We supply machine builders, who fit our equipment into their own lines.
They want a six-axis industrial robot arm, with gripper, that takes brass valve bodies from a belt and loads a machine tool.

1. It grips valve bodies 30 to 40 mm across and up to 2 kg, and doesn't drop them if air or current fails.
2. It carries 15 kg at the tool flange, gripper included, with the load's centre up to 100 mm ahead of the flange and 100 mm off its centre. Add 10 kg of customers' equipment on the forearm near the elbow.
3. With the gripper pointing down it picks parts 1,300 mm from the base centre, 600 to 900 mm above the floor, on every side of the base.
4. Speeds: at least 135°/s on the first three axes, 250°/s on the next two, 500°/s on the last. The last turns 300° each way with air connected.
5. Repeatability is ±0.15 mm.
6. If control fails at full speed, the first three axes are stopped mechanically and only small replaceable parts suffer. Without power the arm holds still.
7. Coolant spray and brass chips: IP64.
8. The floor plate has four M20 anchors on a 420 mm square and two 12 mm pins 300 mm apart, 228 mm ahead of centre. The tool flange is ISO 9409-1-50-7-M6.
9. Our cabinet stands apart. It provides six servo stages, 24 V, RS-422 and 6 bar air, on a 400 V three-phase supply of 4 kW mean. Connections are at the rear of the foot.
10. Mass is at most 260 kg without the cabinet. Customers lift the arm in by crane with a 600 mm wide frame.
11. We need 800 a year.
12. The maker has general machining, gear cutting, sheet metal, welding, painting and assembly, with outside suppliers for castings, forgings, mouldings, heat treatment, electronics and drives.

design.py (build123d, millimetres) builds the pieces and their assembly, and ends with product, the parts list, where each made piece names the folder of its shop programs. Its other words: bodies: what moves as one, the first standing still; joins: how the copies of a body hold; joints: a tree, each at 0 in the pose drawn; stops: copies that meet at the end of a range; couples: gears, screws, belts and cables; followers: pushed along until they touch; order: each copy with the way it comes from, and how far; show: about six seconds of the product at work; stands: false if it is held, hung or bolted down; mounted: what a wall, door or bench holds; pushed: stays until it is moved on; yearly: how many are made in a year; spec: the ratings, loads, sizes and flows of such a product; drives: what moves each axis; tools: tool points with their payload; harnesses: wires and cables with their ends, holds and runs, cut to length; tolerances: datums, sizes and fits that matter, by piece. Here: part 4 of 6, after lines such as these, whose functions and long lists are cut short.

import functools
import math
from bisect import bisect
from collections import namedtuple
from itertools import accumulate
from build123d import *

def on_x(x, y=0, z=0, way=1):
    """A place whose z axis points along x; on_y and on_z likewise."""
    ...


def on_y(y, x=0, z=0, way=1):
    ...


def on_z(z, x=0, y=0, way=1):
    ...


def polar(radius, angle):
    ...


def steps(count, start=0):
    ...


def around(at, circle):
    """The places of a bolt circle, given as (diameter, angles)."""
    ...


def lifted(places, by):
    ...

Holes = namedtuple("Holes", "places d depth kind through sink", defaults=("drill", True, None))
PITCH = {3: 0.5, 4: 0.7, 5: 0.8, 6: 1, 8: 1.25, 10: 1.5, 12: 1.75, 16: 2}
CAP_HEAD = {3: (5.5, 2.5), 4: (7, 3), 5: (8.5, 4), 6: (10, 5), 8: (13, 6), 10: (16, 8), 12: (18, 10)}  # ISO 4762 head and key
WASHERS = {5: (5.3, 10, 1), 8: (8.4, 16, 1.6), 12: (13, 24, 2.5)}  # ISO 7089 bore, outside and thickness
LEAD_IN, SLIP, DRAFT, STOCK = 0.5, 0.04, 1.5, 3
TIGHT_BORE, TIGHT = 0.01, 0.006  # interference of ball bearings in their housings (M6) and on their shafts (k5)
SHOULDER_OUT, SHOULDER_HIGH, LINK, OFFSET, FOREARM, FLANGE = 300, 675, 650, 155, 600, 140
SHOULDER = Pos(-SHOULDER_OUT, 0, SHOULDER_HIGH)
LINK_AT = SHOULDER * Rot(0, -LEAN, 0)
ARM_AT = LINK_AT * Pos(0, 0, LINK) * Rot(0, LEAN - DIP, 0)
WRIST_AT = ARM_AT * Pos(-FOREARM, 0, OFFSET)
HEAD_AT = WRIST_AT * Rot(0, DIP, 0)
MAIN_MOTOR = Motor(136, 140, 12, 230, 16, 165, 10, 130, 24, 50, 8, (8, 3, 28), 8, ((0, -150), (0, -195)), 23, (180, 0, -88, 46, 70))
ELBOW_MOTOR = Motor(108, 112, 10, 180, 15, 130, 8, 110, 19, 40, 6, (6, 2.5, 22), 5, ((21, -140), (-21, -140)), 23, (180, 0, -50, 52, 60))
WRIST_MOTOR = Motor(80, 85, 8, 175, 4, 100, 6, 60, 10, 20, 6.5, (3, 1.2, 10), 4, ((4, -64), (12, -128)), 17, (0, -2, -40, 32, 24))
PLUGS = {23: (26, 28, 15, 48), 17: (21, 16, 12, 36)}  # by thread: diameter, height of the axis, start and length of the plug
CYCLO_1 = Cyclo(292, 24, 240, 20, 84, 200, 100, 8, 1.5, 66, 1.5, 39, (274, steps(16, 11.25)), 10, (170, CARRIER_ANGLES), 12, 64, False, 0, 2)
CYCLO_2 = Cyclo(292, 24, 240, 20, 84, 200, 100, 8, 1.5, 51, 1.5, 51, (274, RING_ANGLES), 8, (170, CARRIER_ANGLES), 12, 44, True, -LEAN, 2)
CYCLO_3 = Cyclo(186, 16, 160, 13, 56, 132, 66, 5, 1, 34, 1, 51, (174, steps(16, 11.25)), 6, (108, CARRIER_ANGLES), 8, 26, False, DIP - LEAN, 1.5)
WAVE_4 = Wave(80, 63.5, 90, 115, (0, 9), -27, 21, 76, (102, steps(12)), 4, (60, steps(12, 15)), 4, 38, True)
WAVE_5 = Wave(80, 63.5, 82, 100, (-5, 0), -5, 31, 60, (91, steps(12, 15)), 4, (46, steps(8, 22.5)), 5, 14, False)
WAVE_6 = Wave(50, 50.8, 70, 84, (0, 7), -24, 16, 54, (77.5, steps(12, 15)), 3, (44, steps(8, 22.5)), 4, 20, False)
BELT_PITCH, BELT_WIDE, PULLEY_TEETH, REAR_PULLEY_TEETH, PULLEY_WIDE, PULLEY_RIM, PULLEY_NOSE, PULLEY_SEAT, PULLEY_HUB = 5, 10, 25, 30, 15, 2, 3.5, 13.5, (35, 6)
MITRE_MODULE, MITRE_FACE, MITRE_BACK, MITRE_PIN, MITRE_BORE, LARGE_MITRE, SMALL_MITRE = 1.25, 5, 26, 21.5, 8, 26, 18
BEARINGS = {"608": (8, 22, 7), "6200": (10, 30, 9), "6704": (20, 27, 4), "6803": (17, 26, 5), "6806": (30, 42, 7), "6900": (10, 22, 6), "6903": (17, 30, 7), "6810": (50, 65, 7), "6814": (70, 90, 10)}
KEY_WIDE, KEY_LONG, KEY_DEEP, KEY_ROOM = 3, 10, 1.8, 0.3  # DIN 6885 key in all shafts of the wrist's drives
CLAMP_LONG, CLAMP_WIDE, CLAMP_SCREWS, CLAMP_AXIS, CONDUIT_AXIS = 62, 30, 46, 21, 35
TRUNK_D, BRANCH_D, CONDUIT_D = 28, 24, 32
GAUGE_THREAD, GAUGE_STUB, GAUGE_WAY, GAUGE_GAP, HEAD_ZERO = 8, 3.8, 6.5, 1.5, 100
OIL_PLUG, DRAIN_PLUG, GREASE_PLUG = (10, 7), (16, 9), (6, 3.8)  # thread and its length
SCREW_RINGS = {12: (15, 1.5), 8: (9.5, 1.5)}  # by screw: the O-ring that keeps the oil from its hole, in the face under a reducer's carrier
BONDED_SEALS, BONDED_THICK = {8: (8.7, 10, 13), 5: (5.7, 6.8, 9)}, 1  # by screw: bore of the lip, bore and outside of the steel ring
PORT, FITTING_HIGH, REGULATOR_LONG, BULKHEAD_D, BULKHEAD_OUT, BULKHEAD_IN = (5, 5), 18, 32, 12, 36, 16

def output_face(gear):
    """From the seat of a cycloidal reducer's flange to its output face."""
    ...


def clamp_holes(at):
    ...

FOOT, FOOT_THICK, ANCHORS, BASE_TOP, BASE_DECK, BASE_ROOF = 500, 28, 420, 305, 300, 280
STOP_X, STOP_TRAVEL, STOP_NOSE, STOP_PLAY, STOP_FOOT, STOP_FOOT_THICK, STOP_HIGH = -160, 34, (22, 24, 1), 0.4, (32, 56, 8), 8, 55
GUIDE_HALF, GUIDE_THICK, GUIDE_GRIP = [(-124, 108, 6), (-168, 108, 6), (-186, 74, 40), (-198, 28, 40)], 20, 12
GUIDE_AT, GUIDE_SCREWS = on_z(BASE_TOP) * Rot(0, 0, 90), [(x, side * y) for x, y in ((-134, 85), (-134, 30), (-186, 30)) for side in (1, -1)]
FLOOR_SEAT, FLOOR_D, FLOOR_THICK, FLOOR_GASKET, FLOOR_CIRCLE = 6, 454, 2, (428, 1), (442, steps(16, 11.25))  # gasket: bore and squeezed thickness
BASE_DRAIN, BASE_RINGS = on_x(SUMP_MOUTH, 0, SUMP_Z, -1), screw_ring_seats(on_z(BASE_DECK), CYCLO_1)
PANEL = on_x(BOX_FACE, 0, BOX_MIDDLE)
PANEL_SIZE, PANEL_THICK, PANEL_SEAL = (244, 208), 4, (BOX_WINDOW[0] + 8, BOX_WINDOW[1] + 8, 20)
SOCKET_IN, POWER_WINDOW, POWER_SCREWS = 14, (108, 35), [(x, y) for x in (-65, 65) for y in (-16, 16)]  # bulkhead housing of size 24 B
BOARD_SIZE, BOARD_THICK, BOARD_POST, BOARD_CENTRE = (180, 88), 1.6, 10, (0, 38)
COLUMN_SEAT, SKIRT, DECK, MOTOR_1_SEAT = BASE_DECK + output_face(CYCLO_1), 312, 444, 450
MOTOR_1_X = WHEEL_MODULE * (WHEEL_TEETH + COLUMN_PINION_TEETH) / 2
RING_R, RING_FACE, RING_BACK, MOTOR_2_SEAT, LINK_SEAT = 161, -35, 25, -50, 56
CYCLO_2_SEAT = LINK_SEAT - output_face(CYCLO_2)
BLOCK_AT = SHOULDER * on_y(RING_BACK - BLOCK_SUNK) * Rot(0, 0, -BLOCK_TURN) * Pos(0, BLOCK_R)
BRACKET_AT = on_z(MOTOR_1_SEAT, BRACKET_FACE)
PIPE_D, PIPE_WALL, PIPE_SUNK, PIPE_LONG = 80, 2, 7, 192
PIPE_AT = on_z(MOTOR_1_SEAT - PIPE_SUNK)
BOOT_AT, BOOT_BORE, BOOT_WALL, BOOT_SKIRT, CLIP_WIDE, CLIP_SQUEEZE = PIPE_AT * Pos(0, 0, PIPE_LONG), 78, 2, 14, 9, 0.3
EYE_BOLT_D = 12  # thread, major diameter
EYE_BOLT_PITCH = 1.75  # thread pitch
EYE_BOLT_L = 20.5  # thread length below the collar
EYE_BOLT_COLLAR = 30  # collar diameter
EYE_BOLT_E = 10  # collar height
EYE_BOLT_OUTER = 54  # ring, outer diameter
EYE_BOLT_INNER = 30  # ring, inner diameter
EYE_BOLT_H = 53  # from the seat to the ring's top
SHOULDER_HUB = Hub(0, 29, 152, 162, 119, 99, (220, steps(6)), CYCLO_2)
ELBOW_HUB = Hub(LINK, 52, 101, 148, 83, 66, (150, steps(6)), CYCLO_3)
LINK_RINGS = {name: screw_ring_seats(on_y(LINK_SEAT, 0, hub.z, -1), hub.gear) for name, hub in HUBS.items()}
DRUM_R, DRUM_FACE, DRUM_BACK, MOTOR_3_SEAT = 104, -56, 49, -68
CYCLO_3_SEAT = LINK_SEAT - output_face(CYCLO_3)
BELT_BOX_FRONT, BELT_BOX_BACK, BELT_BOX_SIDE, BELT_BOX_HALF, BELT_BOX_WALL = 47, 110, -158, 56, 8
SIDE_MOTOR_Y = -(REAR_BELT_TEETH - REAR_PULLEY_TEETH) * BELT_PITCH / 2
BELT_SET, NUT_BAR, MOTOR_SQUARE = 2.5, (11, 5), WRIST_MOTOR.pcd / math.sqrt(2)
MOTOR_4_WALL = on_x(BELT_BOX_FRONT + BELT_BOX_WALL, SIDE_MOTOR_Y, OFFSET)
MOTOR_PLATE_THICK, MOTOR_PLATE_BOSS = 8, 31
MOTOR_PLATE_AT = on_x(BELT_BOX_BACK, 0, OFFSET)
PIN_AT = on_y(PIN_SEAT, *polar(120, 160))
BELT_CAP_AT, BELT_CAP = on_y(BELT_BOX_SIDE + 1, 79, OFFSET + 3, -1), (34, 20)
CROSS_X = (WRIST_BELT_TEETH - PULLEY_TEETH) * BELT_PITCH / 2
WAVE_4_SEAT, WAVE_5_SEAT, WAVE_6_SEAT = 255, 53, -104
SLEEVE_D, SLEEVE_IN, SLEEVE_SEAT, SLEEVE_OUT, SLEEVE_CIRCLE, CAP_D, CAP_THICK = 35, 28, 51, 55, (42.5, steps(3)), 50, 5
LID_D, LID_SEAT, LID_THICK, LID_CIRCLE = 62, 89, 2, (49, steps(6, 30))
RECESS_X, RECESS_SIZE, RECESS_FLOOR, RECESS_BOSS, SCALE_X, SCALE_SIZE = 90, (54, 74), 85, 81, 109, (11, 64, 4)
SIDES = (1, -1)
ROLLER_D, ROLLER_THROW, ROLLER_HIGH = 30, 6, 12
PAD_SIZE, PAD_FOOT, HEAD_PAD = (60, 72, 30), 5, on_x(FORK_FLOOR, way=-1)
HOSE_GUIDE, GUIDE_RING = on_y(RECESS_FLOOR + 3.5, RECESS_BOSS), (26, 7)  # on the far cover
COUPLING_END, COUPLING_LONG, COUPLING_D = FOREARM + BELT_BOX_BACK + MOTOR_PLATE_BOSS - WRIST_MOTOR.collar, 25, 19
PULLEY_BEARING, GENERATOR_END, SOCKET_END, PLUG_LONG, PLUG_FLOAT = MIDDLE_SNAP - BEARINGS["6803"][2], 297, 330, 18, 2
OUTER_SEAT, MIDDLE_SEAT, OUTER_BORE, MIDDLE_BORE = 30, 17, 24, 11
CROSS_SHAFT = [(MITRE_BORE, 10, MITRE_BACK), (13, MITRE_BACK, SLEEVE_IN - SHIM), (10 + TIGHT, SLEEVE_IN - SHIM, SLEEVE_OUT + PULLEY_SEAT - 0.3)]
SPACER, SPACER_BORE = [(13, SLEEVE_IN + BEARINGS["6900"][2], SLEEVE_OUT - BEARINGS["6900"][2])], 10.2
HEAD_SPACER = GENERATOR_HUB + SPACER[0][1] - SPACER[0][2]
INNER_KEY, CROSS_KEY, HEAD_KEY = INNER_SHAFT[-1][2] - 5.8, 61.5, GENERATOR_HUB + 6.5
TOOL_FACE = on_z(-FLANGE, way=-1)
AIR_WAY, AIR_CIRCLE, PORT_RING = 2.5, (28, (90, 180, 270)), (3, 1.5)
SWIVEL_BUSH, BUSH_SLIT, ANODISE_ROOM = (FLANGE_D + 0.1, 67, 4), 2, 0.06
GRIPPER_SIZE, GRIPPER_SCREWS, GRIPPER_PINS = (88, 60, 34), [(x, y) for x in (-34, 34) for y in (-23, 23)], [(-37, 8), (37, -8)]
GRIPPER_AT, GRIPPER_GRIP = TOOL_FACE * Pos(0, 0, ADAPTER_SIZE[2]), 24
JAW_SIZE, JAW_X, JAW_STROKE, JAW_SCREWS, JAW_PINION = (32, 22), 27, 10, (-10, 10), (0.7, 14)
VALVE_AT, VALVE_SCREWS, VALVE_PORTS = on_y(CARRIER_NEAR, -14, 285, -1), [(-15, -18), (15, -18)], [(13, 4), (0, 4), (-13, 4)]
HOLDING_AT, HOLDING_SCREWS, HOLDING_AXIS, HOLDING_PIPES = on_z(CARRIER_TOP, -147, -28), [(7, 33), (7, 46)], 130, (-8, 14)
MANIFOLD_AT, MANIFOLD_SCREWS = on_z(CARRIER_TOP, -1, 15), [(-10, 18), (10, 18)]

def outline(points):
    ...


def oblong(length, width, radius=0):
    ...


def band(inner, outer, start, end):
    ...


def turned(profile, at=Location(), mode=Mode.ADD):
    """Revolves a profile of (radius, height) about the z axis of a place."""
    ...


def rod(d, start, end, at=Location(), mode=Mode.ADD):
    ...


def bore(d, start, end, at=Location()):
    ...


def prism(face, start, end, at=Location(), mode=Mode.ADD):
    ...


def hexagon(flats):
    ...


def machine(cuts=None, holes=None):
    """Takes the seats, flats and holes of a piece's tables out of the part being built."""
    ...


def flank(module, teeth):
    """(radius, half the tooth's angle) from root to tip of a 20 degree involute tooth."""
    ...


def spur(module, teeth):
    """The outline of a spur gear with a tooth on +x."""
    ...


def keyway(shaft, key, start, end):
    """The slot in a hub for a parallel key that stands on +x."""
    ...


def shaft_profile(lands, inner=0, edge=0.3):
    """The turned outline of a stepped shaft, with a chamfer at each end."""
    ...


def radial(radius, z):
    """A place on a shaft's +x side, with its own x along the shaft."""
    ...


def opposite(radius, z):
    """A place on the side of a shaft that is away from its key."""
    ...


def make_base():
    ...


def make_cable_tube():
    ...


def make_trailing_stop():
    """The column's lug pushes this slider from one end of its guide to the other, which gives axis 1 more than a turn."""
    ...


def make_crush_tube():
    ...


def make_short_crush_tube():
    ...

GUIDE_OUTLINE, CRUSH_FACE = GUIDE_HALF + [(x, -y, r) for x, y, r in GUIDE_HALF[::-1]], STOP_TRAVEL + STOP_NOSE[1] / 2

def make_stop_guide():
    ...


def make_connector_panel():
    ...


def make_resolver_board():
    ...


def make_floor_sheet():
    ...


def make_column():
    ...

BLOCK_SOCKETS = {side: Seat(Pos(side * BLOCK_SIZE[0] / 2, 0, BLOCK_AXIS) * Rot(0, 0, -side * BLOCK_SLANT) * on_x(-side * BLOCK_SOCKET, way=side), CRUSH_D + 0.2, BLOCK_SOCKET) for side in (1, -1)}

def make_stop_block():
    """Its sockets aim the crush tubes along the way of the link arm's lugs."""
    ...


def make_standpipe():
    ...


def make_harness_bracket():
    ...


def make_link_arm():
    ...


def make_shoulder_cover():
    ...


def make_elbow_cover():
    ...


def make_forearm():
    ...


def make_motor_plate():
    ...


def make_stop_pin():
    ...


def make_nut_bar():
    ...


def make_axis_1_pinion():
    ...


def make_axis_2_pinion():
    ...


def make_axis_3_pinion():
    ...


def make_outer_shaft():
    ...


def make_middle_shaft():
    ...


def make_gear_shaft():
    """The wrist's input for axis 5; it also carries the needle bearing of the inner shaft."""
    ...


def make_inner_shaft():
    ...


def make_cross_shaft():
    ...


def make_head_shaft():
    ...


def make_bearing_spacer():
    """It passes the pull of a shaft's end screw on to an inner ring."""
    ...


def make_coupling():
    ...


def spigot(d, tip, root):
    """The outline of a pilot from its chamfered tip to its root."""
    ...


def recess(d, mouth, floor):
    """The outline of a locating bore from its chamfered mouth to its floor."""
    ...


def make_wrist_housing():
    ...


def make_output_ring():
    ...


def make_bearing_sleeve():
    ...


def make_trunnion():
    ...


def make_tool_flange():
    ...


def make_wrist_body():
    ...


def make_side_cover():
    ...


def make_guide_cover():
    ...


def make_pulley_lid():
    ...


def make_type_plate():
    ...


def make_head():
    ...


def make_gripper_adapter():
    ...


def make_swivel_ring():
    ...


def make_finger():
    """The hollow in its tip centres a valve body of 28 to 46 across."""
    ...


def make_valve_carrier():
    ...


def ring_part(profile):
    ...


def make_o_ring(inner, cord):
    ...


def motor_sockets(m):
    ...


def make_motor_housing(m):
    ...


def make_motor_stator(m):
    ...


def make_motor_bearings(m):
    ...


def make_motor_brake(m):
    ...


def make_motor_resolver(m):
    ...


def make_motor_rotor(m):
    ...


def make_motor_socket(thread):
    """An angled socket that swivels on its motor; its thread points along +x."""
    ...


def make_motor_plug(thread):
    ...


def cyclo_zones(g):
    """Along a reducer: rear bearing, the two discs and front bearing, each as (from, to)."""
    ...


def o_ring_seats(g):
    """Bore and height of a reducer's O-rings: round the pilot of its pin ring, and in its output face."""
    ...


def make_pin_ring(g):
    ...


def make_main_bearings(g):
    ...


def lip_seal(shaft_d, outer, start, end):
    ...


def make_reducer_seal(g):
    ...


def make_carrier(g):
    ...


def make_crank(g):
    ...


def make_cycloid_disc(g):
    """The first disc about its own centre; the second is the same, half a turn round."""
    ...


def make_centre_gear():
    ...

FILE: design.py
def wave_zones(w):
    """Along a strain wave unit: the teeth as (from, to), the middle of the crossed rollers, and the back of the output disc."""
    return (w.rear + 7, w.rear + 16), w.face - 9.5, w.face - 15


def make_wave_housing(w):
    teeth, rollers, disc = wave_zones(w)
    race, (low, high) = w.out / 2 + 0.05, w.flange_z
    with BuildPart() as housing:
        turned([(w.shaft / 2 + 0.05, w.rear), *spigot(w.body, w.rear, low + 2), *spigot(w.body, w.face - 3, high)[::-1], (race, w.face - 3), (race, rollers + 3), (race + 3, rollers), (race, rollers - 3),
                (race, disc), (w.pitch / 2 + 1.5, disc), (w.pitch / 2 + 1.5, teeth[1]), (w.pitch / 2 + 0.1, teeth[1]), (w.pitch / 2 + 0.1, teeth[0] - 1), (w.shaft / 2 + 0.05, teeth[0] - 1)])
        turned(band(w.body - 4, w.flange, low, high))
        machine(holes={"flange": Holes(around(on_z(high), w.case_circle), w.case_screw + (0 if w.tapped else 0.45), high - low)})
    return housing.part


def make_wave_rollers(w):
    z, r = wave_zones(w)[1], w.out / 2 + 0.05
    return ring_part([(r + 3, z), (r, z + 3), (r - 2.9, z), (r, z - 3)])


def make_wave_output(w):
    """The output flange with the flexspline's cup."""
    teeth, rollers, disc = wave_zones(w)
    r, cup, hole = (w.out - SLIP) / 2, w.pitch / 2 - 0.1, {WAVE_4: 13, WAVE_6: 8.5}.get(w, 0)
    with BuildPart() as output:
        turned([(hole, w.face), (r - LEAD_IN, w.face), (r, w.face - LEAD_IN), (r, rollers + 3), (r - 3, rollers), (r, rollers - 3), (r, disc + 0.3), (cup - 6, disc + 0.3), (cup - 6, disc - 0.5),
                (cup, disc - 0.5), (cup, teeth[0]), (cup - 0.8, teeth[0]), (cup - 0.8, disc - 1.3), (hole, disc - 1.3)])
        machine(holes={"output": Holes(around(on_z(w.face), w.out_circle), w.out_screw, 10)})
    return output.part


WAVE_4_SOCKET = (WAVE_4_SEAT - GENERATOR_END, WAVE_4_SEAT - GENERATOR_END + PLUG_LONG)


def make_wave_generator(w):
    teeth = wave_zones(w)[0]
    with BuildPart() as generator:
        turned([(0, teeth[0]), (w.pitch / 2 - 1, teeth[0]), (w.pitch / 2 - 1, teeth[1]), (w.pitch / 2 - 3, teeth[1]), (w.pitch / 2 - 3, teeth[1] - 2), (w.pitch / 2 - 7, teeth[1] - 2),
                (w.pitch / 2 - 7, teeth[1]), (0, teeth[1])])
        rod(w.shaft + 4, teeth[0] - 0.9, teeth[0])
        if w is WAVE_4:  # hollow and located both ways in its housing, with a keyed socket for the outer shaft and a bore H7 in which the gear shaft's bearing floats
            rod(w.shaft + 4, w.rear - 1.6, w.rear - 0.1)
            rod(w.shaft, WAVE_4_SOCKET[0], teeth[0])
            bore(OUTER_SEAT, *WAVE_4_SOCKET)
            bore(BEARINGS["6704"][1], WAVE_4_SOCKET[0], 0)
            keyway(OUTER_SEAT, WRIST_MOTOR.key, *WAVE_4_SOCKET)
        elif w is WAVE_5:  # with a keyed stub for its pulley
            shoulder = WAVE_5_SEAT - SLEEVE_OUT
            rod(w.shaft, shoulder, teeth[0])
            rod(10, WAVE_5_SEAT - CROSS_SHAFT[-1][2], shoulder)
            prism(oblong(KEY_LONG, KEY_WIDE, KEY_WIDE / 2), -1, KEY_WIDE - KEY_DEEP, radial(5, WAVE_5_SEAT - CROSS_KEY))
            bore(4, WAVE_5_SEAT - CROSS_SHAFT[-1][2], shoulder - 1)
        else:  # with a keyed bore
            rod(w.shaft, w.rear - 5, teeth[0])
            bore(10, w.rear - 5, 0)
            keyway(10, WRIST_MOTOR.key, w.rear - 5, 0)
    return generator.part


def make_bearing_ring(name, outer):
    d, big, wide = BEARINGS[name]
    race = d + 0.32 * (big - d)
    groove = [(race / 2, 0.3 * wide), (race / 2 - 0.6, 0.5 * wide), (race / 2, 0.7 * wide)]
    if outer:
        return ring_part([(race / 2 + 0.02, 0.3), *((r + 0.02, z) for r, z in groove), (race / 2 + 0.02, wide - 0.3), (big / 2 - 2, wide - 0.3), (big / 2 - 2, wide), (big / 2, wide, 0.5),
                          (big / 2, 0, 0.5), (big / 2 - 2, 0), (big / 2 - 2, 0.3)])
    return ring_part([(d / 2, 0, 0.5), (race / 2, 0), *groove, (race / 2, wide), (d / 2, wide, 0.5)])


def make_snap_ring(ring):
    other = ring.groove + math.copysign(2 * ring.wide, ring.d - ring.groove)
    with BuildPart() as clip:
        turned(band(*sorted((ring.groove, other)), 0, ring.thick))
        prism(Pos(ring.d / 2, 0) * oblong(ring.d, ring.d / 6), 0, ring.thick, mode=Mode.SUBTRACT)
    return clip.part


def pitch_radius(teeth):
    return teeth * BELT_PITCH / (2 * math.pi)


def pulley_teeth(teeth):
    r, step = pitch_radius(teeth) - 0.55, 360 / teeth
    return outline([polar(radius, a + share * step) for a in steps(teeth) for radius, share in ((r, -0.35), (r - 1.9, -0.2), (r - 1.9, 0.2), (r, 0.35))])


def make_pulley(teeth):
    """A flanged T5 pulley for a 10 mm shaft, whose first flange starts at z = 0."""
    rim, wide = 2 * round(pitch_radius(teeth) + PULLEY_RIM), PULLEY_WIDE
    with BuildPart() as pulley:
        prism(pulley_teeth(teeth), 1.5, wide - 1.5)
        rod(rim, 0, 1.5)
        rod(rim, wide - 1.5, wide)
        rod(13.6, -PULLEY_NOSE, 0)
        bore(10 + 2 * TIGHT, -PULLEY_NOSE, wide)
        bore(16, PULLEY_SEAT - PULLEY_NOSE + 0.2, wide)
        keyway(10, (KEY_WIDE, 1), -PULLEY_NOSE, wide)
    return pulley.part


def make_shaft_pulley(d, set_screw=None):
    """A T5 pulley with a hub and no flanges, so that the belt slides on from behind."""
    hub_d, hub_long = PULLEY_HUB
    with BuildPart() as pulley:
        prism(pulley_teeth(REAR_PULLEY_TEETH), 0, PULLEY_WIDE)
        rod(hub_d, -hub_long, 0)
        bore(d + 2 * TIGHT, -hub_long, PULLEY_WIDE)
        keyway(d, WRIST_MOTOR.key, -hub_long, PULLEY_WIDE)
        if set_screw:
            bore(4, -hub_d / 2, 0, set_screw)
    return pulley.part


def make_belt(teeth, pulley):
    """A T5 belt round two like pulleys, the first at the origin and the second along +x."""
    centres, r = (teeth - pulley) * BELT_PITCH / 2, pitch_radius(pulley)
    tooth = outline([(-1.3, 0), (-0.9, -1.2), (0.9, -1.2), (1.3, 0)])
    with BuildPart() as belt:
        with BuildSketch(Pos(centres / 2, 0, (PULLEY_WIDE - BELT_WIDE) / 2)):
            SlotCenterToCenter(centres, 2 * r + 1)
            SlotCenterToCenter(centres, 2 * r - 1, mode=Mode.SUBTRACT)
            count = int(centres / BELT_PITCH) - 3
            add([Rot(0, 0, turn) * Pos((k - (count - 1) / 2) * BELT_PITCH, r - 0.5) * tooth for turn in (0, 180) for k in range(count)])  # teeth in mesh left out
        extrude(amount=BELT_WIDE)
    return belt.part


def make_belt_tensioner():
    """Turning the eccentric on its screw moves the roller into the belt, by up to twice the throw."""
    with BuildPart() as tensioner:  # roller and eccentric are drawn as one, at the slack end of the setting
        turned(shaft_profile([(22, 0, 0.6), (ROLLER_D, 0.6, ROLLER_HIGH - 0.6), (22, ROLLER_HIGH - 0.6, ROLLER_HIGH)]), Pos(0, ROLLER_THROW))
        bore(6.2, 0, ROLLER_HIGH)
        prism(hexagon(4), ROLLER_HIGH - 5, ROLLER_HIGH, Pos(0, 2 * ROLLER_THROW), Mode.SUBTRACT)
    return tensioner.part


def make_mitre_gear(teeth, shaft_d=MITRE_BORE):
    """A straight mitre gear with its cone's apex at the origin and its hub toward +z."""
    cone = MITRE_MODULE * teeth / math.sqrt(2)
    side, toe = flank(MITRE_MODULE, teeth * math.sqrt(2)), 1 - MITRE_FACE / cone
    side = [(side[0][0] - 0.4, side[0][1]), *side[-3:]]
    heel = lambda r, a=0: Vector(polar(r, a)[0] / math.sqrt(2), polar(r, a)[1] * 0.94, (2 * cone - polar(r, a)[0]) / math.sqrt(2))
    points = [heel(r, -a) for r, a in side] + [heel(r, a) for r, a in side[::-1]]
    tooth = Solid.make_loft([Wire.make_polygon([p * f for p in points]) for f in (toe, 1)], ruled=True)
    root, under, hub = heel(cone - 1.25 * MITRE_MODULE), heel(cone - 2.2 * MITRE_MODULE), shaft_d / 2 + 4
    with BuildPart() as gear:
        turned([(shaft_d / 2, under.Z * toe), (under.X * toe, under.Z * toe), (root.X * toe, root.Z * toe), (root.X, root.Z), (under.X, under.Z), (hub, under.Z),
                (hub, MITRE_BACK - 1), (shaft_d / 2 + 2.2, MITRE_BACK - 1), (shaft_d / 2 + 2.2, MITRE_BACK), (shaft_d / 2, MITRE_BACK)])
        add([Rot(0, 0, a) * tooth for a in steps(teeth)])
        if shaft_d == MITRE_BORE:
            bore(3, -2 * hub, 0, radial(hub, MITRE_PIN))
        else:
            keyway(shaft_d, WRIST_MOTOR.key, 0, MITRE_BACK)
            bore(4, -6, 0, opposite(hub, MITRE_PIN))
    return gear.part


@functools.cache
def make_cap_screw(d, length):
    head, key = CAP_HEAD[d]
    with BuildPart() as screw:
        turned([(0, -length), (d / 2 - 0.4, -length), (d / 2, 0.4 - length), (d / 2, 0), (head / 2, 0), (head / 2, 0.9 * d), (head / 2 - 0.1 * d, d), (0, d)])
        prism(hexagon(key), 0.45 * d, d, mode=Mode.SUBTRACT)
    return screw.part


@functools.cache
def make_button_screw(d, length):
    with BuildPart() as screw:
        turned([(0, -length), (d / 2, -length), (d / 2, 0), (0.95 * d, 0), (0.95 * d, 0.1 * d), (0.72 * d, 0.38 * d), (0.42 * d, 0.55 * d), (0, 0.55 * d)])
        prism(hexagon(2 * d / 3), 0.15 * d, d, mode=Mode.SUBTRACT)
    return screw.part


def make_set_screw():
    with BuildPart() as screw:
        turned(shaft_profile([(4, -5, 0)], edge=0.6))
        prism(hexagon(2), -2, 0, mode=Mode.SUBTRACT)
    return screw.part


def make_key():
    with BuildPart() as key:
        prism(oblong(KEY_LONG, KEY_WIDE, KEY_WIDE / 2), 0, KEY_WIDE)
    return key.part


def make_screw_plug(d, length):
    with BuildPart() as plug:
        turned(shaft_profile([(d, -length, 0), (d + 4, 0, 3)]))
        prism(hexagon(d / 2), -1, 3, mode=Mode.SUBTRACT)
    return plug.part


def make_drain_plug():
    d, length = DRAIN_PLUG
    with BuildPart() as plug:
        turned(shaft_profile([(d, -length, 0)], edge=0.8))
        prism(hexagon(d / 2), -5, 0, mode=Mode.SUBTRACT)
    return plug.part


def make_gauge_cartridge(reach):
    """Its pin is drawn sprung back, with the tip at the reach."""
    with BuildPart() as cartridge:
        turned(shaft_profile([(GAUGE_THREAD, -GAUGE_STUB, 0), (18, 0, 2), (11, 2, 8.5)], edge=0.8))
        prism(hexagon(14), 2, 5)
        turned([(0, -reach), (1.2, 1.5 - reach), (1.2, 2.5 - reach), (GAUGE_WAY / 2 - 0.1, 2.5 - reach), (GAUGE_WAY / 2 - 0.1, 0), (0, 0)])
    return cartridge.part


def make_bonded_seal(inner, bond, outer, lip):
    """Its rubber lip is drawn as squeezed."""
    return ring_part(band(inner, bond, 0, BONDED_THICK) if lip else band(bond, outer, 0, BONDED_THICK))


def make_swivel_bush():
    inner, outer, wide = SWIVEL_BUSH
    with BuildPart() as bush:
        turned([*recess(inner, wide, 0), (outer / 2, 0), (outer / 2, wide)])
        prism(Pos(-outer / 2, 0) * oblong(outer / 2, BUSH_SLIT), 0, wide, mode=Mode.SUBTRACT)
    return bush.part


def make_eye_bolt_bolt():
    wire = (EYE_BOLT_OUTER - EYE_BOLT_INNER) / 2
    middle = EYE_BOLT_H - EYE_BOLT_OUTER / 2
    with BuildPart() as bolt:
        Cylinder(EYE_BOLT_D / 2, EYE_BOLT_L, align=(Align.CENTER, Align.CENTER, Align.MAX))
        chamfer(bolt.faces().sort_by(Axis.Z)[0].edges(), EYE_BOLT_PITCH * 0.6)
        # the collar rises as a cone into the ring
        Cylinder(EYE_BOLT_COLLAR / 2, 0.45 * EYE_BOLT_E, align=(Align.CENTER, Align.CENTER, Align.MIN))
        with Locations((0, 0, 0.45 * EYE_BOLT_E)):
            Cone(0.49 * EYE_BOLT_COLLAR, 0.28 * wire, 0.55 * EYE_BOLT_E, align=(Align.CENTER, Align.CENTER, Align.MIN))
        with Locations(Location((0, 0, middle), (90, 0, 0))):
            Torus(EYE_BOLT_OUTER / 2 - wire / 2, wire / 2)
    return bolt.part


def make_trunk_boot():
    """It caps the standpipe at z = 0 and closes round the trunk; its bore is drawn unstretched."""
    pipe, trunk = PIPE_D / 2, TRUNK_D / 2
    return ring_part([(BOOT_BORE / 2, -BOOT_SKIRT), (pipe + BOOT_WALL, -BOOT_SKIRT), (pipe + BOOT_WALL, 2), (trunk + BOOT_WALL, 14), (trunk + BOOT_WALL, 22),
                      (trunk, 22), (trunk, 12), (pipe - PIPE_WALL, 0), (BOOT_BORE / 2, 0)])


def make_boot_clip():
    inner = PIPE_D + 2 * (BOOT_WALL - CLIP_SQUEEZE)
    worm = on_x(0, -inner / 2 - 6)
    with BuildPart() as clip:
        turned(band(inner, inner + 1.4, -CLIP_WIDE / 2, CLIP_WIDE / 2))
        prism(oblong(11, 11, 3), -9, 9, worm)
        prism(hexagon(7), 9, 15, worm)
    return clip.part


def make_head_pad():
    """Its flanks of 45 degrees face the head at the two ends of its swing."""
    long, wide, high = PAD_SIZE
    half = [(wide / 2, 0), (wide / 2, PAD_FOOT), (wide / 2 + PAD_FOOT - high, high, 2)]
    with BuildPart() as buffer:
        prism(outline(half + [(-y, *rest) for y, *rest in half[::-1]]), -long / 2, long / 2, on_x(0))
    return buffer.part


def make_harness_clamp(d, axis):
    with BuildPart() as clamp:  # its two halves are drawn as one
        prism(oblong(CLAMP_LONG, CLAMP_WIDE, 6), 0, axis + CLAMP_AXIS)
        half = CLAMP_WIDE / 2
        turned([(0, -half), (d / 2 + 2, -half), (d / 2, 3 - half), (d / 2, half - 3), (d / 2 + 2, half), (0, half)], on_y(0, 0, axis), Mode.SUBTRACT)
        machine(holes={"screws": Holes(clamp_holes(on_z(axis + 10)), 6.6, axis + 10, sink=(11, 11))})
    return clamp.part


def make_belt_cap():
    with BuildPart() as cap:
        prism(oblong(BELT_CAP[0] + 5, BELT_CAP[1] + 5, BELT_CAP[1]), 0, 2)
        prism(oblong(*BELT_CAP, BELT_CAP[1]), -6, 0)
    return cap.part


def make_power_socket():
    with BuildPart() as socket:
        prism(oblong(140, 43, 4), 0, 4)
        prism(oblong(120, 43, 5), 4, 28)
        prism(oblong(112, 35, 3), 12, 28, mode=Mode.SUBTRACT)
        prism(oblong(POWER_WINDOW[0] - 1, POWER_WINDOW[1] - 1, 3), -SOCKET_IN, 0)
        with Locations((0, 0, 17)), GridLocations(6, 6, 16, 4):
            Cylinder(1.25, 10)
        machine(holes={"screws": Holes([on_z(4, *p) for p in POWER_SCREWS], 4.5, 4)})
    return socket.part


def make_panel_part(d, out, hole, contacts):
    """A socket or bulkhead fitting with a hexagon on the panel's face and a thread behind it."""
    with BuildPart() as part:
        turned(shaft_profile([(d, -BULKHEAD_IN, 0), (d + 2, 0, out)], edge=0.8))
        prism(hexagon(d + 4), 0, 5)
        bore(hole, 5 if contacts else -BULKHEAD_IN, out)
        for at in around(Location(), (0.6 * hole, steps(contacts))):
            rod(1, 5, out - 4, at)
    return part.part


def make_nut(d, flats, high):
    with BuildPart() as nut:
        prism(hexagon(flats), 0, high)
        bore(d, 0, high)
    return nut.part


def make_lock_nut(d, flats, body, high):
    with BuildPart() as nut:
        add(make_nut(d, flats, body))
        turned([(d / 2, body), (0.47 * flats, body), (0.4 * flats, high), (d / 2, high)])
    return nut.part


def make_board_post():
    with BuildPart() as post:
        prism(hexagon(5.5), 0, BOARD_POST)
        rod(3, -4, 0)
        bore(3, 3, BOARD_POST)
    return post.part


def fitting(at):
    """A push-in fitting for 6 mm hose."""
    prism(hexagon(11), 0, 5, at)
    turned([(2, 5), (5.4, 5), (5.4, FITTING_HIGH - 3), (4.2, FITTING_HIGH - 3), (4.2, FITTING_HIGH - 1), (5, FITTING_HIGH - 1), (5, FITTING_HIGH), (2, FITTING_HIGH)], at)


def make_fitting():
    with BuildPart() as part:
        fitting(Location())
        rod(PORT[0], -4, 0)
        bore(2.5, -4, 5)
    return part.part


def make_purge_regulator():
    with BuildPart() as regulator:
        turned(shaft_profile([(PORT[0], -4, 0), (15, 0, REGULATOR_LONG)]))
        prism(hexagon(16), REGULATOR_LONG - 12, REGULATOR_LONG - 2)
        bore(AIR_WAY, -4, REGULATOR_LONG)
        machine(holes={"outlet": Holes([on_z(REGULATOR_LONG)], *PORT)})
    return regulator.part


def make_hose_guide():
    """The hoses slide through it as the wrist winds them up."""
    with BuildPart() as guide:
        turned(shaft_profile([(8, -8, 0), (14, 0, 3), (11, 3, 8)]))
        with Locations(Pos(0, 0, sum(GUIDE_RING) + 3.5) * Rot(90, 0, 0)):
            Torus(*GUIDE_RING)
    return guide.part


def make_gripper_body():
    length, width, high = GRIPPER_SIZE
    with BuildPart() as body:
        prism(oblong(length, width, 4), 0, high)
        for side in SIDES:  # grooves for the jaw sensors
            prism(Pos(side * width / 2, 14) * oblong(5, 3), -length, length, on_x(0), Mode.SUBTRACT)
        prism(Pos(0, high - 2) * oblong(JAW_SIZE[1] + 0.1, 12), 0.5 - length / 2, length / 2 - 0.5, on_x(0), Mode.SUBTRACT)
        prism(Pos(0, high - 11) * oblong(JAW_SIZE[1] + 8.1, 6.1), 0.5 - length / 2, length / 2 - 0.5, on_x(0), Mode.SUBTRACT)
        prism(oblong(2 * (JAW_X - JAW_STROKE) - JAW_SIZE[0], 32), high - 15, high)
        prism(oblong(2 * JAW_X + 2, 24), high - 20.5, high - 13.5, mode=Mode.SUBTRACT)  # room for racks and pinion
        bore(4.05, high - 26.1, high - 20.5)
        machine(holes={"screws": Holes([on_z(GRIPPER_GRIP, *p) for p in GRIPPER_SCREWS], 5.5, GRIPPER_GRIP, sink=(9.5, high - GRIPPER_GRIP)), "pins": Holes([on_z(0, *p, -1) for p in GRIPPER_PINS], 5 + SLIP, 6),
                       "ports": Holes([at * Rot(180, 0, 0) for at in around(Location(), AIR_CIRCLE)], AIR_WAY, 5)})
    return body.part


def make_gripper_jaw():
    with BuildPart() as jaw:
        prism(oblong(*JAW_SIZE), -8, 3)
        prism(oblong(JAW_SIZE[0], JAW_SIZE[1] + 8), -14, -8)
        prism(Pos(-19, 8.3) * oblong(38, 5), -20, -15.5)  # rack without its teeth
        prism(Pos(-4, 8.3) * oblong(8, 5), -15.5, -14)
        machine(holes={"finger": Holes([on_z(3, x) for x in JAW_SCREWS], 5, 9)})
    return jaw.part


def make_gripper_pinion():
    with BuildPart() as gear:
        prism(spur(*JAW_PINION), -20.4, -13.6)
        rod(4, -26, -20.4)
    return gear.part


VALVE_BACK, VALVE_GRIP = [on_z(0, *p, -1) for p in VALVE_PORTS], 21


def make_valve_body():
    with BuildPart() as body:
        prism(oblong(44, 52, 3), 0, 28)
        turned([(0, 26), (7, 26), (7, 42, 2), (0, 42)], on_y(0, 6, 14, -1))  # silencer
        machine(holes={"screws": Holes([on_z(VALVE_GRIP, *p) for p in VALVE_SCREWS], 4.5, VALVE_GRIP, sink=(8, 7)), "ports": Holes(VALVE_BACK, *PORT)})
    return body.part


VALVE_CABLE = (-47, -33, 16)


def make_valve_coils():
    with BuildPart() as coils:
        for side in SIDES:
            prism(Pos(side * 46, -4) * oblong(48, 26, 9), 2, 26)
        prism(Pos(VALVE_CABLE[0] - 9, -29) * oblong(18, 24, 3), 8, 24)  # lead outlet
    return coils.part


def make_valve_plugs():
    with BuildPart() as plugs:
        for side in SIDES:
            prism(Pos(side * 44, 19) * oblong(28, 20, 2), 3, 25)
    return plugs.part


HOLDING_D, HOLDING_LONG, HOLDING_IN, HOLDING_OUT = 66, (-30, 22), (-52, 78), (57, 184, 16)
HOLDING_INLETS = [on_z(HOLDING_IN[1], HOLDING_IN[0], y, -1) for y in HOLDING_PIPES]
HOLDING_OUTLETS = [Pos(HOLDING_OUT[2] + 2, y, HOLDING_OUT[1]) * Rot(0, -12, 0) * on_x(0, way=-1) for y in HOLDING_PIPES]


def make_holding_valve():
    (x_in, z_in), (x_out, z_out, x_end), z = HOLDING_IN, HOLDING_OUT, HOLDING_AXIS
    cap = on_y(HOLDING_LONG[0], 0, z, -1)
    with BuildPart() as valve:
        prism(Pos(5, 19) * oblong(39, 67, 6), 0, 8)
        turned([(0, 8), (14, 8), (14, 62), (19, 66), (19, 80), (12, 86), (12, z), (0, z)])
        rod(HOLDING_D, *HOLDING_LONG, on_y(0, 0, z))
        turned([(0, 0), (HOLDING_D / 2 - 2, 0), (HOLDING_D / 2 - 2, 5), (12, 5), (11, 9), (0, 9)], cap)
        for place in around(cap, (50, steps(4, 45))):
            prism(hexagon(8), 5, 8.5, place)
        for y in HOLDING_PIPES:
            rod(10, x_in, x_out, on_x(0, y, z))
            rod(10, z_in, z, on_z(0, x_in, y))
            rod(12, z, z_out, on_z(0, x_out, y))
            rod(10, x_end, x_out, on_x(0, y, z_out))
            prism(hexagon(15), x_end + 8, x_end + 26, on_x(0, y, z_out))
            with Locations((x_in, y, z), (x_out, y, z), (x_out, y, z_out)):
                Box(16, 15, 16)
        for at in HOLDING_INLETS + HOLDING_OUTLETS:
            fitting(at)
        machine(holes={"screws": Holes([on_z(8, *p) for p in HOLDING_SCREWS], 5.5, 8)})
    return valve.part


MANIFOLD_SIZE = (32, 24, 52)
MANIFOLD_PORTS = [on_x(MANIFOLD_SIZE[0] / 2, 0, CONDUIT_AXIS), on_y(-MANIFOLD_SIZE[1] / 2, 0, 40, -1), on_x(-MANIFOLD_SIZE[0] / 2, 0, 20, -1)]
SWITCH_TOP = 132


def make_manifold():
    with BuildPart() as block:
        prism(oblong(*MANIFOLD_SIZE[:2], 2), 0, MANIFOLD_SIZE[2])
        prism(Pos(0, 12) * oblong(MANIFOLD_SIZE[0], 24, 2), 0, 8)
        machine(holes={"screws": Holes([on_z(8, *p) for p in MANIFOLD_SCREWS], 5.5, 8), "ports": Holes(MANIFOLD_PORTS, *PORT)})
    return block.part


def make_pressure_switch():
    z = MANIFOLD_SIZE[2]
    with BuildPart() as switch:
        turned([(0, z), (6, z), (6, z + 24), (11, z + 28), (11, SWITCH_TOP - 16), (8, SWITCH_TOP - 14), (8, SWITCH_TOP + 8, 3), (0, SWITCH_TOP + 8)])
        prism(hexagon(19), z + 14, z + 24)
    return switch.part

# ================================================================ places
def frames(frame, places):
    return [frame * at for at in places]


def flipped(places):
    return [at * Rot(180, 0, 0) for at in places]


def on_line(x, turn=0, way=1):
    """A place on the centre line of the forearm, x behind the wrist centre."""
    return WRIST_AT * on_x(x, way=way) * Rot(0, 0, turn)


MOTOR_AT = {1: on_z(MOTOR_1_SEAT, MOTOR_1_X, way=-1) * Rot(0, 0, 90), 2: SHOULDER * on_y(MOTOR_2_SEAT) * Rot(0, 0, 90), 3: ARM_AT * on_y(MOTOR_3_SEAT) * Rot(0, 0, 180),
            4: ARM_AT * on_x(BELT_BOX_FRONT, SIDE_MOTOR_Y, OFFSET) * Rot(0, 0, 180),
            5: ARM_AT * on_x(BELT_BOX_BACK + MOTOR_PLATE_THICK, SIDE_MOTOR_Y, OFFSET, -1) * Rot(0, 0, 90),
            6: ARM_AT * on_x(BELT_BOX_BACK + MOTOR_PLATE_BOSS, 0, OFFSET, -1) * Rot(0, 0, 90)}
# the rotors of the main axes stand so that their pinions are in mesh
ROTOR_AT = {**MOTOR_AT, 1: on_z(MOTOR_1_SEAT, MOTOR_1_X, way=-1), 2: LINK_AT * on_y(MOTOR_2_SEAT), 3: LINK_AT * on_y(MOTOR_3_SEAT, 0, LINK)}
MOTOR_OF = {1: MAIN_MOTOR, 2: MAIN_MOTOR, 3: ELBOW_MOTOR, 4: WRIST_MOTOR, 5: WRIST_MOTOR, 6: WRIST_MOTOR}
MOTOR_ON = {1: "column", 2: "column", 3: "forearm", 4: "forearm", 5: "forearm", 6: "forearm"}
SOCKET_TURNS = {1: (0, 0), 2: (180, 180), 3: (90, 90), 4: (62, 78), 5: (30, 30), 6: (30, 20)}  # of the power and the resolver socket
SOCKET_AT = {n: [MOTOR_AT[n] * at * Rot(0, 0, turn) for at, turn in zip(motor_sockets(m), SOCKET_TURNS[n])] for n, m in MOTOR_OF.items()}
PLUG_AT = {n: [at * on_x(PLUGS[m.plug][2], 0, PLUGS[m.plug][1]) for at in SOCKET_AT[n]] for n, m in MOTOR_OF.items()}
# reducer, place and body of its pin ring, place and body of its carrier
CYCLOS = {1: (CYCLO_1, on_z(COLUMN_SEAT, way=-1), "column", on_z(COLUMN_SEAT, way=-1), "base"),
          2: (CYCLO_2, SHOULDER * on_y(CYCLO_2_SEAT), "column", LINK_AT * on_y(CYCLO_2_SEAT), "link arm"),
          3: (CYCLO_3, ARM_AT * on_y(CYCLO_3_SEAT), "forearm", LINK_AT * on_y(CYCLO_3_SEAT, 0, LINK), "link arm")}
# reducer, its place, and the bodies of housing, output and input
WAVES = {4: (WAVE_4, on_line(WAVE_4_SEAT, 180, -1), "forearm", "wrist", "outer shaft"),
         5: (WAVE_5, WRIST_AT * on_y(WAVE_5_SEAT, way=-1), "wrist", "head", "generator 5"),
         6: (WAVE_6, HEAD_AT * on_z(WAVE_6_SEAT, way=-1), "head", "flange", "head shaft")}
SHAFTS_AT = on_line(0, 180)
STOP_AT = GUIDE_AT * on_z(-STOP_FOOT_THICK - 0.25, STOP_X)
CROSS_AT = {"cross shaft 5": WRIST_AT * on_y(0, CROSS_X) * Rot(0, 0, 180 / LARGE_MITRE), "cross shaft 6": WRIST_AT * on_y(0, CROSS_X, way=-1),
            "trunnion shaft": HEAD_AT * on_y(0, way=-1)}
HEAD_SHAFT_AT = HEAD_AT * on_z(0, way=-1) * Rot(0, 0, 90)
SLEEVES_AT = [WRIST_AT * on_y(0, CROSS_X, way=side) for side in SIDES]
TRUNNION_AT = WRIST_AT * on_y(0, way=-1)
COVERS_AT = [WRIST_AT, WRIST_AT * Rot(180, 0, 0)]
JAWS_AT = [HEAD_AT * GRIPPER_AT * Rot(0, 0, turn) * Pos(JAW_X, 0, GRIPPER_SIZE[2]) for turn in (0, 180)]
JAWS = ["jaw 1", "jaw 2"]
PANEL_FACE, PANEL_BACK = PANEL * Pos(0, 0, PANEL_THICK), Rot(0, 180, 0)
BOARD_AT = PANEL * Pos(*BOARD_CENTRE, -BOARD_POST) * PANEL_BACK
MOTOR_PULLEYS = {f"rotor {n}": MOTOR_AT[n] * Pos(0, 0, WRIST_MOTOR.collar + PULLEY_NOSE) for n in (4, 5)}
KEYED_PULLEYS = {body: at * Pos(0, 0, SLEEVE_OUT + PULLEY_NOSE) for body, at in {**CROSS_AT, "generator 5": WRIST_AT * on_y(0)}.items()}
NUT_BARS = [ARM_AT * face * Pos(0, side * MOTOR_SQUARE / 2) for face in (MOTOR_4_WALL, on_x(BELT_BOX_BACK, SIDE_MOTOR_Y, OFFSET, -1)) for side in SIDES]

# ================================================================ parts list
PIECES, COPIES, SHAPES = {}, {}, {}
ORANGE, CAST = "#e8601c paint", "aluminium A356"  # the foundry delivers the links in T6
THIN_BEARINGS = {size: "thin section bearing {} x {} x {}, radial, {}".format(*BEARINGS[size], kind)
                 for size, kind in (("6704", "shielded, 1 kN"), ("6806", "sealed, 4.5 kN"), ("6810", "sealed, 6.1 kN"), ("6814", "open, 12 kN"))}


def listed(name, entry, shape, bodies, places):
    """Enters a piece with its shape and, for each copy, its body and place."""
    places = places if isinstance(places, list) else [places]
    PIECES[name], SHAPES[name] = entry, shape
    COPIES.setdefault(name, []).extend(zip([bodies] * len(places) if isinstance(bodies, str) else bodies, places))


def made(name, shape, material, finish, bodies, places):
    listed(name, {"folder": name.lower().replace(" ", "_"), "material": material, "finish": finish}, shape, bodies, places)


def bought(name, sold_as, shape, bodies, places, material=None, finish=None, grams=None, threads=None, **more):
    entry = {"bought": sold_as, "material": material, "finish": finish, "grams": grams, "threads": threads, **more}
    listed(name, {key: value for key, value in entry.items() if value}, functools.partial(*shape), bodies, places)


def threads(places, d, length, male=False, pitch=None):
    return [{"male": male, "d": d, "pitch": pitch or PITCH[d], "from": list(at.position), "to": list((at * Pos(0, 0, -length)).position)} for at in places]


def screws(name, d, length, bodies, places, finish="zinc steel"):
    bought(name, f"ISO4762 M{d}x{length}", (make_cap_screw, d, length), bodies, places, finish=finish)


def output_screws(name, d, length, body, places):
    """Screws on a reducer's output, with washers that spread their pull on the casting."""
    hole, outer, thick = WASHERS[d]
    bought(f"{name} washer", f"ISO7089 M{d}", (ring_part, band(hole, outer, 0, thick)), body, places)
    screws(f"{name} screw", d, length, body, lifted(places, thick))


def bearing(name, size, outer_bodies, inner_bodies, places):
    bought(f"{name} outer ring", THIN_BEARINGS.get(size, f"BEARING {size}"), (make_bearing_ring, size, True), outer_bodies, places, "bearing steel", "ground steel")
    bought(f"{name} inner ring", PIECES[f"{name} outer ring"]["bought"], (make_bearing_ring, size, False), inner_bodies, places, "bearing steel", "ground steel")


def seal(name, d, outer, wide, body, at):
    bought(name, f"rotary shaft seal {d} x {outer} x {wide}, type A, nbr", (ring_part, lip_seal(d, outer, 0, wide)), body, at, "rubber NBR", "black rubber")


def copies(name):
    shape = SHAPES[name]()
    return [place * shape for _, place in COPIES[name]]


made("Base", make_base, CAST, "#1c1c1e paint", "base", Location())
made("Column", make_column, CAST, ORANGE, "column", Location())
made("Link arm", make_link_arm, CAST, ORANGE, "link arm", LINK_AT)
made("Forearm", make_forearm, CAST, ORANGE, "forearm", ARM_AT)
made("Wrist body", make_wrist_body, CAST, ORANGE, "wrist", WRIST_AT)
made("Side cover", make_side_cover, CAST, ORANGE, "wrist", COVERS_AT[1])
made("Head", make_head, CAST, ORANGE, "head", HEAD_AT)
made("Cable tube", make_cable_tube, "steel C45", "bright steel", "base", on_z(BASE_ROOF))
made("Trailing stop", make_trailing_stop, "alloy steel 42CrMo4", "blackened steel", "trailing stop", STOP_AT)
made("Stop guide", make_stop_guide, "steel C45", "zinc steel", "base", GUIDE_AT)
made("Connector panel", make_connector_panel, "mild steel S235", "zinc steel", "base", PANEL)
made("Resolver board", make_resolver_board, "FR4", "green plastic", "base", BOARD_AT)
made("Floor sheet", make_floor_sheet, "aluminium 5052-H32", "aluminium", "base", on_z(FLOOR_SEAT - FLOOR_GASKET[1], way=-1))
made("Harness bracket", make_harness_bracket, "mild steel S235", "zinc steel", "column", BRACKET_AT)
made("Shoulder cover", make_shoulder_cover, "mild steel S235", ORANGE, "link arm", LINK_AT * on_y(SHOULDER_HUB.back))
made("Elbow cover", make_elbow_cover, "mild steel S235", ORANGE, "link arm", LINK_AT * on_y(ELBOW_HUB.back, 0, LINK))
made("Motor plate", make_motor_plate, "aluminium 6061-T6", ORANGE, "forearm", ARM_AT * MOTOR_PLATE_AT)
for n, maker in ((1, make_axis_1_pinion), (2, make_axis_2_pinion), (3, make_axis_3_pinion)):
    made(f"Axis {n} pinion", maker, "case-hardening steel 16MnCr5", "ground steel", f"rotor {n}", ROTOR_AT[n])
made("Outer shaft", make_outer_shaft, "steel C45", "bright steel", "outer shaft", SHAFTS_AT)
made("Middle shaft", make_middle_shaft, "steel C45", "bright steel", "middle shaft", SHAFTS_AT)
made("Inner shaft", make_inner_shaft, "hardened shaft steel", "ground steel", "rotor 6", on_line(0, -90))
made("Coupling", make_coupling, "steel C45", "bright steel", "rotor 6", on_line(COUPLING_END - COUPLING_LONG, -90))
made("Cross shaft", make_cross_shaft, "steel C45", "bright steel", list(CROSS_AT), list(CROSS_AT.values()))
made("Bearing spacer", make_bearing_spacer, "steel C45", "bright steel", [*CROSS_AT, "head shaft"], [*CROSS_AT.values(), HEAD_SHAFT_AT * Pos(0, 0, HEAD_SPACER - SPACER[0][1])])
made("Head shaft", make_head_shaft, "steel C45", "bright steel", "head shaft", HEAD_SHAFT_AT)
made("Wrist housing", make_wrist_housing, "aluminium 6061-T6", ORANGE, "forearm", WRIST_AT)
made("Output ring", make_output_ring, "aluminium 7075-T6", "aluminium", "wrist", WRIST_AT)
made("Bearing sleeve", make_bearing_sleeve, "aluminium 7075-T6", "aluminium", "wrist", SLEEVES_AT)
made("Trunnion", make_trunnion, "aluminium 7075-T6", "aluminium", "wrist", TRUNNION_AT)
made("Pulley lid", make_pulley_lid, "mild steel S235", ORANGE, "wrist", [at * on_y(LID_SEAT) for at in COVERS_AT])
made("Type plate", make_type_plate, "aluminium 5052-H32", "aluminium", "wrist", [at * on_y(RECESS_FLOOR, SCALE_X) for at in COVERS_AT])
made("Tool flange", make_tool_flange, "alloy steel 42CrMo4", "blackened steel", "flange", HEAD_AT)
made("Gripper adapter", make_gripper_adapter, "aluminium 6061-T6", "#27346b paint", "flange", HEAD_AT * TOOL_FACE)
made("Finger", make_finger, "alloy steel 42CrMo4", "grey steel", JAWS, lifted(JAWS_AT, 3))
made("Valve carrier", make_valve_carrier, "mild steel S235", "#1c1a18 paint", "forearm", ARM_AT)
made("Guide cover", make_guide_cover, CAST, ORANGE, "wrist", COVERS_AT[0])
made("Swivel ring", make_swivel_ring, "aluminium 6061-T6", "#27346b paint", "head", HEAD_AT)
made("Gear shaft", make_gear_shaft, "steel C45", "bright steel", "middle shaft", SHAFTS_AT)
made("Nut bar", make_nut_bar, "mild steel S235", "zinc steel", "forearm", NUT_BARS)
made("Crush tube", make_crush_tube, "mild steel S235", "zinc steel", "base", [GUIDE_AT * on_y(side * CRUSH_FACE, STOP_X, GUIDE_THICK / 2, side) for side in SIDES])
made("Short crush tube", make_short_crush_tube, "mild steel S235", "zinc steel", "column", [BLOCK_AT * seat.at for seat in BLOCK_SOCKETS.values()])
made("Stop block", make_stop_block, "steel C45", "zinc steel", "column", BLOCK_AT)
made("Stop pin", make_stop_pin, "mild steel S235", "zinc steel", "forearm", ARM_AT * PIN_AT)
made("Standpipe", make_standpipe, "aluminium 6063-T6", "aluminium", "column", PIPE_AT)

MOTOR_KINDS = {"Main motor": ((1, 2), "AC servo motor 400 V 2.8 kW, 10 N m, 3100 rpm, with resolver, thermistor for thermal protection and holding brake 18 N m", 15000),
               "Elbow motor": ((3,), "AC servo motor 400 V 1.3 kW, 4.2 N m, 3100 rpm, with resolver, thermistor for thermal protection and holding brake 6.5 N m", 7600),
               "Wrist motor": ((4, 5, 6), "AC servo motor 400 V 0.6 kW, 1.3 N m, 5100 rpm, with resolver, thermistor for thermal protection and holding brake 2 N m", 3600)}
MOTOR_PARTS = ("housing", "stator", "bearings", "brake", "resolver", "rotor")
for kind, (axes, sold_as, grams) in MOTOR_KINDS.items():
    m, on, at = MOTOR_OF[axes[0]], [MOTOR_ON[n] for n in axes], [MOTOR_AT[n] for n in axes]
    _, high, start, _ = PLUGS[m.plug]
    bought(f"{kind} housing", sold_as, (make_motor_housing, m), on, at, "aluminium", "#24211f paint", round(0.27 * grams))
    bought(f"{kind} stator", sold_as, (make_motor_stator, m), on, at, "electrical steel", "copper", round(0.32 * grams))
    bought(f"{kind} bearings", sold_as, (make_motor_bearings, m), on, at, "bearing steel", "ground steel", round(0.03 * grams))
    bought(f"{kind} brake", sold_as, (make_motor_brake, m), on, at, "steel", "grey steel", round(0.12 * grams))
    bought(f"{kind} resolver", sold_as, (make_motor_resolver, m), on, at, "electrical steel", "brass", round(0.02 * grams))
    bought(f"{kind} rotor", sold_as, (make_motor_rotor, m), [f"rotor {n}" for n in axes], [ROTOR_AT[n] for n in axes], "steel", "bright steel", round(0.23 * grams), threads([on_z(m.reach)], m.end_screw, 3.2 * m.end_screw))
    bought(f"{kind} socket", sold_as, (make_motor_socket, m.plug), on[0], [p for n in axes for p in SOCKET_AT[n]], "zinc", "nickel", 2 * m.plug, threads([on_x(start + 8, 0, high)], m.plug, 8, True, 1))
    bought(f"M{m.plug} plug", f"M{m.plug} cable plug, screened, keyed", (make_motor_plug, m.plug), on[0], [p for n in axes for p in PLUG_AT[n]], "zinc", "nickel", 3 * m.plug, threads([on_z(0, way=-1)], m.plug, 8, pitch=1))

CYCLO_KINDS = {1: ("hollow cycloidal reducer with centre gear, 980 N m, tilting moment 2450 N m", 21000), 2: ("cycloidal reducer 121 to 1, 1080 N m, tilting moment 2940 N m", 24000),
               3: ("cycloidal reducer 121 to 1, 412 N m, tilting moment 1660 N m", 8500)}
for n, (g, case_at, case_on, carrier_at, carrier_on) in CYCLOS.items():
    sold_as, grams = CYCLO_KINDS[n]
    shift = cyclo_zones(g)[2][0] - cyclo_zones(g)[1][0]
    bought(f"Reducer {n} pin ring", sold_as, (make_pin_ring, g), case_on, case_at, "ductile iron", "grey steel", round(0.33 * grams), g.tapped and threads(flipped(around(Location(), g.case_circle)), g.case_screw, g.thick))
    bought(f"Reducer {n} main bearings", sold_as, (make_main_bearings, g), case_on, case_at, "bearing steel", "ground steel", round(0.07 * grams))
    bought(f"Reducer {n} lip seal", sold_as, (make_reducer_seal, g), case_on, case_at, "rubber NBR", "black rubber", round(0.003 * grams))
    bought(f"Reducer {n} carrier", sold_as, (make_carrier, g), carrier_on, carrier_at, "alloy steel", "bright steel", round(0.41 * grams), threads(around(on_z(output_face(g)), g.out_circle), g.out_screw, 2.1 * g.out_screw))
    bought(f"Reducer {n} crank", sold_as, (make_crank, g), [f"crank {n}{k}" for k in "ab"], [carrier_at * Pos(side * g.crank, 0) for side in SIDES], "bearing steel", "ground steel", round(0.028 * grams))
    bought(f"Reducer {n} cycloid disc", sold_as, (make_cycloid_disc, g), [f"disc {n}{k}" for k in "ab"],
           [carrier_at * Pos(g.throw, 0), carrier_at * Pos(-g.throw, 0, shift) * Rot(0, 0, 180)], "bearing steel", "blackened steel", round(0.065 * grams))
    for (seat, (inner, z)), on, at in zip(o_ring_seats(g).items(), (case_on, carrier_on), (case_at, carrier_at)):
        bought(f"Reducer {n} {seat} O-ring", sold_as, (make_o_ring, inner, g.cord), on, at * Pos(0, 0, z), "rubber NBR", "black rubber")
for name, g, on, frame, seats in (("Large screw ring", CYCLO_1, "base", Location(), BASE_RINGS), ("Large screw ring", CYCLO_2, "link arm", LINK_AT, LINK_RINGS["shoulder"]),
                                  ("Small screw ring", CYCLO_3, "link arm", LINK_AT, LINK_RINGS["elbow"])):
    inner, cord = SCREW_RINGS[g.out_screw]
    bought(name, f"ORING {inner}x{cord}", (make_o_ring, inner, cord), on, [frame * seat.at * Pos(0, 0, cord / 2) for seat in seats], "rubber NBR", "black rubber")
bought("Reducer 1 centre gear", CYCLO_KINDS[1][0], (make_centre_gear,), "centre gear", CYCLOS[1][3], "case-hardening steel", "ground steel", 2400)

WAVE_KINDS = {4: ("strain wave reducer, hollow shaft unit size 25, 80 to 1, 63 N m", 1900), 5: ("strain wave reducer, flat unit size 25, 80 to 1, 63 N m", 1300),
              6: ("strain wave reducer, unit size 20, 50 to 1, 25 N m", 980)}
for n, (w, at, case_on, out_on, in_on) in WAVES.items():
    sold_as, grams = WAVE_KINDS[n]
    out_at, in_at = HEAD_AT * on_y(WAVE_5_SEAT, way=-1) if n == 5 else at, at * Rot(0, 0, 90 * (n == 6))
    bought(f"Reducer {n} circular spline", sold_as, (make_wave_housing, w), case_on, at, "ductile iron", "grey steel", round(0.56 * grams), w.tapped and threads(flipped(around(Location(), w.case_circle)), w.case_screw, w.flange_z[1]))
    bought(f"Reducer {n} crossed rollers", sold_as, (make_wave_rollers, w), case_on, at, "bearing steel", "ground steel", round(0.02 * grams))
    bought(f"Reducer {n} flexspline", sold_as, (make_wave_output, w), out_on, out_at, "alloy steel", "bright steel", round(0.27 * grams), threads(around(on_z(w.face), w.out_circle), w.out_screw, 10))
    bought(f"Reducer {n} wave generator", sold_as, (make_wave_generator, w), in_on, in_at, "bearing steel", "blackened steel", round(0.15 * grams),
           n == 5 and threads([on_z(WAVE_5_SEAT - CROSS_SHAFT[-1][2], way=-1)], 4, 12))
